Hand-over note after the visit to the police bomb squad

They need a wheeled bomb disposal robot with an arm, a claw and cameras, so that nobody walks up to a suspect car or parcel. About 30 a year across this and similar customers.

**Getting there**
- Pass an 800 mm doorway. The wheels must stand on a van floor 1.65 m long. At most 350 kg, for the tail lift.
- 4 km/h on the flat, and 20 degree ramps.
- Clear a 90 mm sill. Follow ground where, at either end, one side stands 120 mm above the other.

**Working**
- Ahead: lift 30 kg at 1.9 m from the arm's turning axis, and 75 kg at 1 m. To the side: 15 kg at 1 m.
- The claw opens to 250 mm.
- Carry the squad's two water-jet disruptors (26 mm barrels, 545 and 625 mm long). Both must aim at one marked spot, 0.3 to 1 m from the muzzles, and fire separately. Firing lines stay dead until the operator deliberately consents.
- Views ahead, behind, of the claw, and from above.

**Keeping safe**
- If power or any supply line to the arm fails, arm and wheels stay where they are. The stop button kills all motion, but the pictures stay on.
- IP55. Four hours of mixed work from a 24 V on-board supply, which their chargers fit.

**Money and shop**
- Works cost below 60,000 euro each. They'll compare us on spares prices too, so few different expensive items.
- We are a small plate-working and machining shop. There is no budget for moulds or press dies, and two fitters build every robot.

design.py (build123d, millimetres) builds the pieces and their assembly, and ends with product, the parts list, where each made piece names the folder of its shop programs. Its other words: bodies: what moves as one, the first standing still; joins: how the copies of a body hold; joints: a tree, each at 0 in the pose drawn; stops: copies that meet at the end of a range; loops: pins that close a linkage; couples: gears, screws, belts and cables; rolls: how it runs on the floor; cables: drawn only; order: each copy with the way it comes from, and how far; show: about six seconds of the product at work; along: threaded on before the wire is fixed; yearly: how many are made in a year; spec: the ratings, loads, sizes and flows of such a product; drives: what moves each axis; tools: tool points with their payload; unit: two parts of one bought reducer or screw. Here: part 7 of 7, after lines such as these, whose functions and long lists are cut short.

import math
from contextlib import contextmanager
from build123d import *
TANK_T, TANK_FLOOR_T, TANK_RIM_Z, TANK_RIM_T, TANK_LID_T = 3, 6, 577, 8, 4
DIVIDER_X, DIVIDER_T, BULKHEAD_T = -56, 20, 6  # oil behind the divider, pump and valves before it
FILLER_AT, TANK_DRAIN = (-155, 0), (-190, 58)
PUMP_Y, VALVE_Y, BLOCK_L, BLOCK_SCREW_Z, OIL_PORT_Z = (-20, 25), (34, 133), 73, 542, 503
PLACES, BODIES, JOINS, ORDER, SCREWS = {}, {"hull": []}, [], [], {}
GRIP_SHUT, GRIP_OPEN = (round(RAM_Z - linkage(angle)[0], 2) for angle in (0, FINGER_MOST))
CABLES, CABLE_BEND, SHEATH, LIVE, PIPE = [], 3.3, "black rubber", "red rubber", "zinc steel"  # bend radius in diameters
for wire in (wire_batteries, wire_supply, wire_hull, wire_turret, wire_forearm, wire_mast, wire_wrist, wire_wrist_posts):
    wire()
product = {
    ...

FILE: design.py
    # Rails: battery, 24 V 225 A, from two strings of two 12 V blocks, each with a 125 A fuse in its link, through the bulkhead's studs and the main fuse (16 mm2 a string).
    #   drive, 24 V 225 A, through the contactor to drive controllers 1 to 4 (2 x 10 mm2 each, fused at 100 A); on from 3, in the right beam, to the arm controllers
    #     (2 x 4 mm2, 30 A), and from 4 to the manifold's valve driver (3 A).
    #   logic, 24 V 10 A, from an in-line blade fuse at the main fuse through the key switch to converter and node board, and with the CAN bus in the left beam to the firing board.
    #   video, 12 V 8 A, from the converter to the hull's camera hub, and with Ethernet in the left beam to the forearm's.
    #   charge, 15 A, from the charging socket through another in-line blade fuse.
    #   firing, 24 V 1 A, from the drive rail at arm controller 1 through the arming key to the firing board, whose timer bars arming for the first two minutes.
    #   consent, 24 V 0.1 A, from the arming key through the radio's fail-safe relay to the coils of the firing board's relays. That relay is shut only while the operator
    #     holds the guarded switch on the console, and is not on the CAN bus; a second timer drops the coils after 30 s.
    # CAN bus, in one line: radio, arm controllers 3 to 1, firing board, node board, drive controllers 3, 1, 2 and 4, valve driver.
    # Each motor's cable carries its armature, brake and encoder cores, and its controller has their outputs and inputs:
    #   middle, front and rear wheels: drive controllers 1, 2 and 3 (50 A a channel for 49 A peak), the end axles through their spigots.
    #   slewing motor (14 A) and pump (32 A): drive controller 4, the pump through the turret.
    #   pan and tilt: arm controller 1, through the mast plug and the pan motor's slip ring. pitch (14 A): arm controller 3.
    #   claw roll (5 A) and grip (9 A): arm controller 2, a cable each to the wrist's drive junction, the grip on through the wrist's slip ring.
    # Node board: contactor coil and both roll locks on its outputs, the tilt sensor on its inputs. The stop button lies in series with the outputs' supply:
    #   it drops the contactor, so that motors, valves and firing rail go dead and every brake and lock closes. With the key off it is the same.
    # Arm controller 1: the fold switch on an input; it slows the elbow as the forearm nears the middle cylinder's head.
    # Valve driver: four solenoids, and the stroke and pressure sensors of the right and the middle cylinder.
    # Firing board: a pair of posts on each side of the forearm, and four pairs on the wrist, through a screened cable and a junction of their own.
    # Hull's hub: front and rear camera. Forearm's hub: mast camera, wrist camera with the laser pointer, and the radio, which takes elbow camera, antennas and tether.
    "cables": CABLES,
    "order": ORDER,
    "show": [
        {"move": {"roll": 300, "elbow": -16, "pitch": 16, "grip": GRIP_OPEN, "pan": -25, "tilt": -15}, "seconds": 1.5},
        {"move": {"shoulder": 12, "elbow": -9, "pitch": -3, "pan": -15, "tilt": 12}, "seconds": 1},
        {"move": {"grip": -3}, "seconds": 0.7},
        {"move": {"shoulder": -37, "elbow": 10, "pitch": -45, "tilt": -10}, "seconds": 1.5},
        {"move": {"turret": 70, "claw roll": 180, "roll": 0}, "seconds": 1.8},
    ],
    "spec": {"grams": 275000,
             "size": [None, 726, None], "volts": 24, "ip": 55, "run_hours": 4,  # of mixed work, at 240 W on average
             "flows": [{"of": "hydraulic oil", "bar": 0, "in": [*FILLER_AT, TANK_RIM_Z - 5], "out": [DIVIDER_X + 10, sum(ys) / 2, OIL_PORT_Z], "bore": 9} for ys in (PUMP_Y, VALVE_Y)]},
}
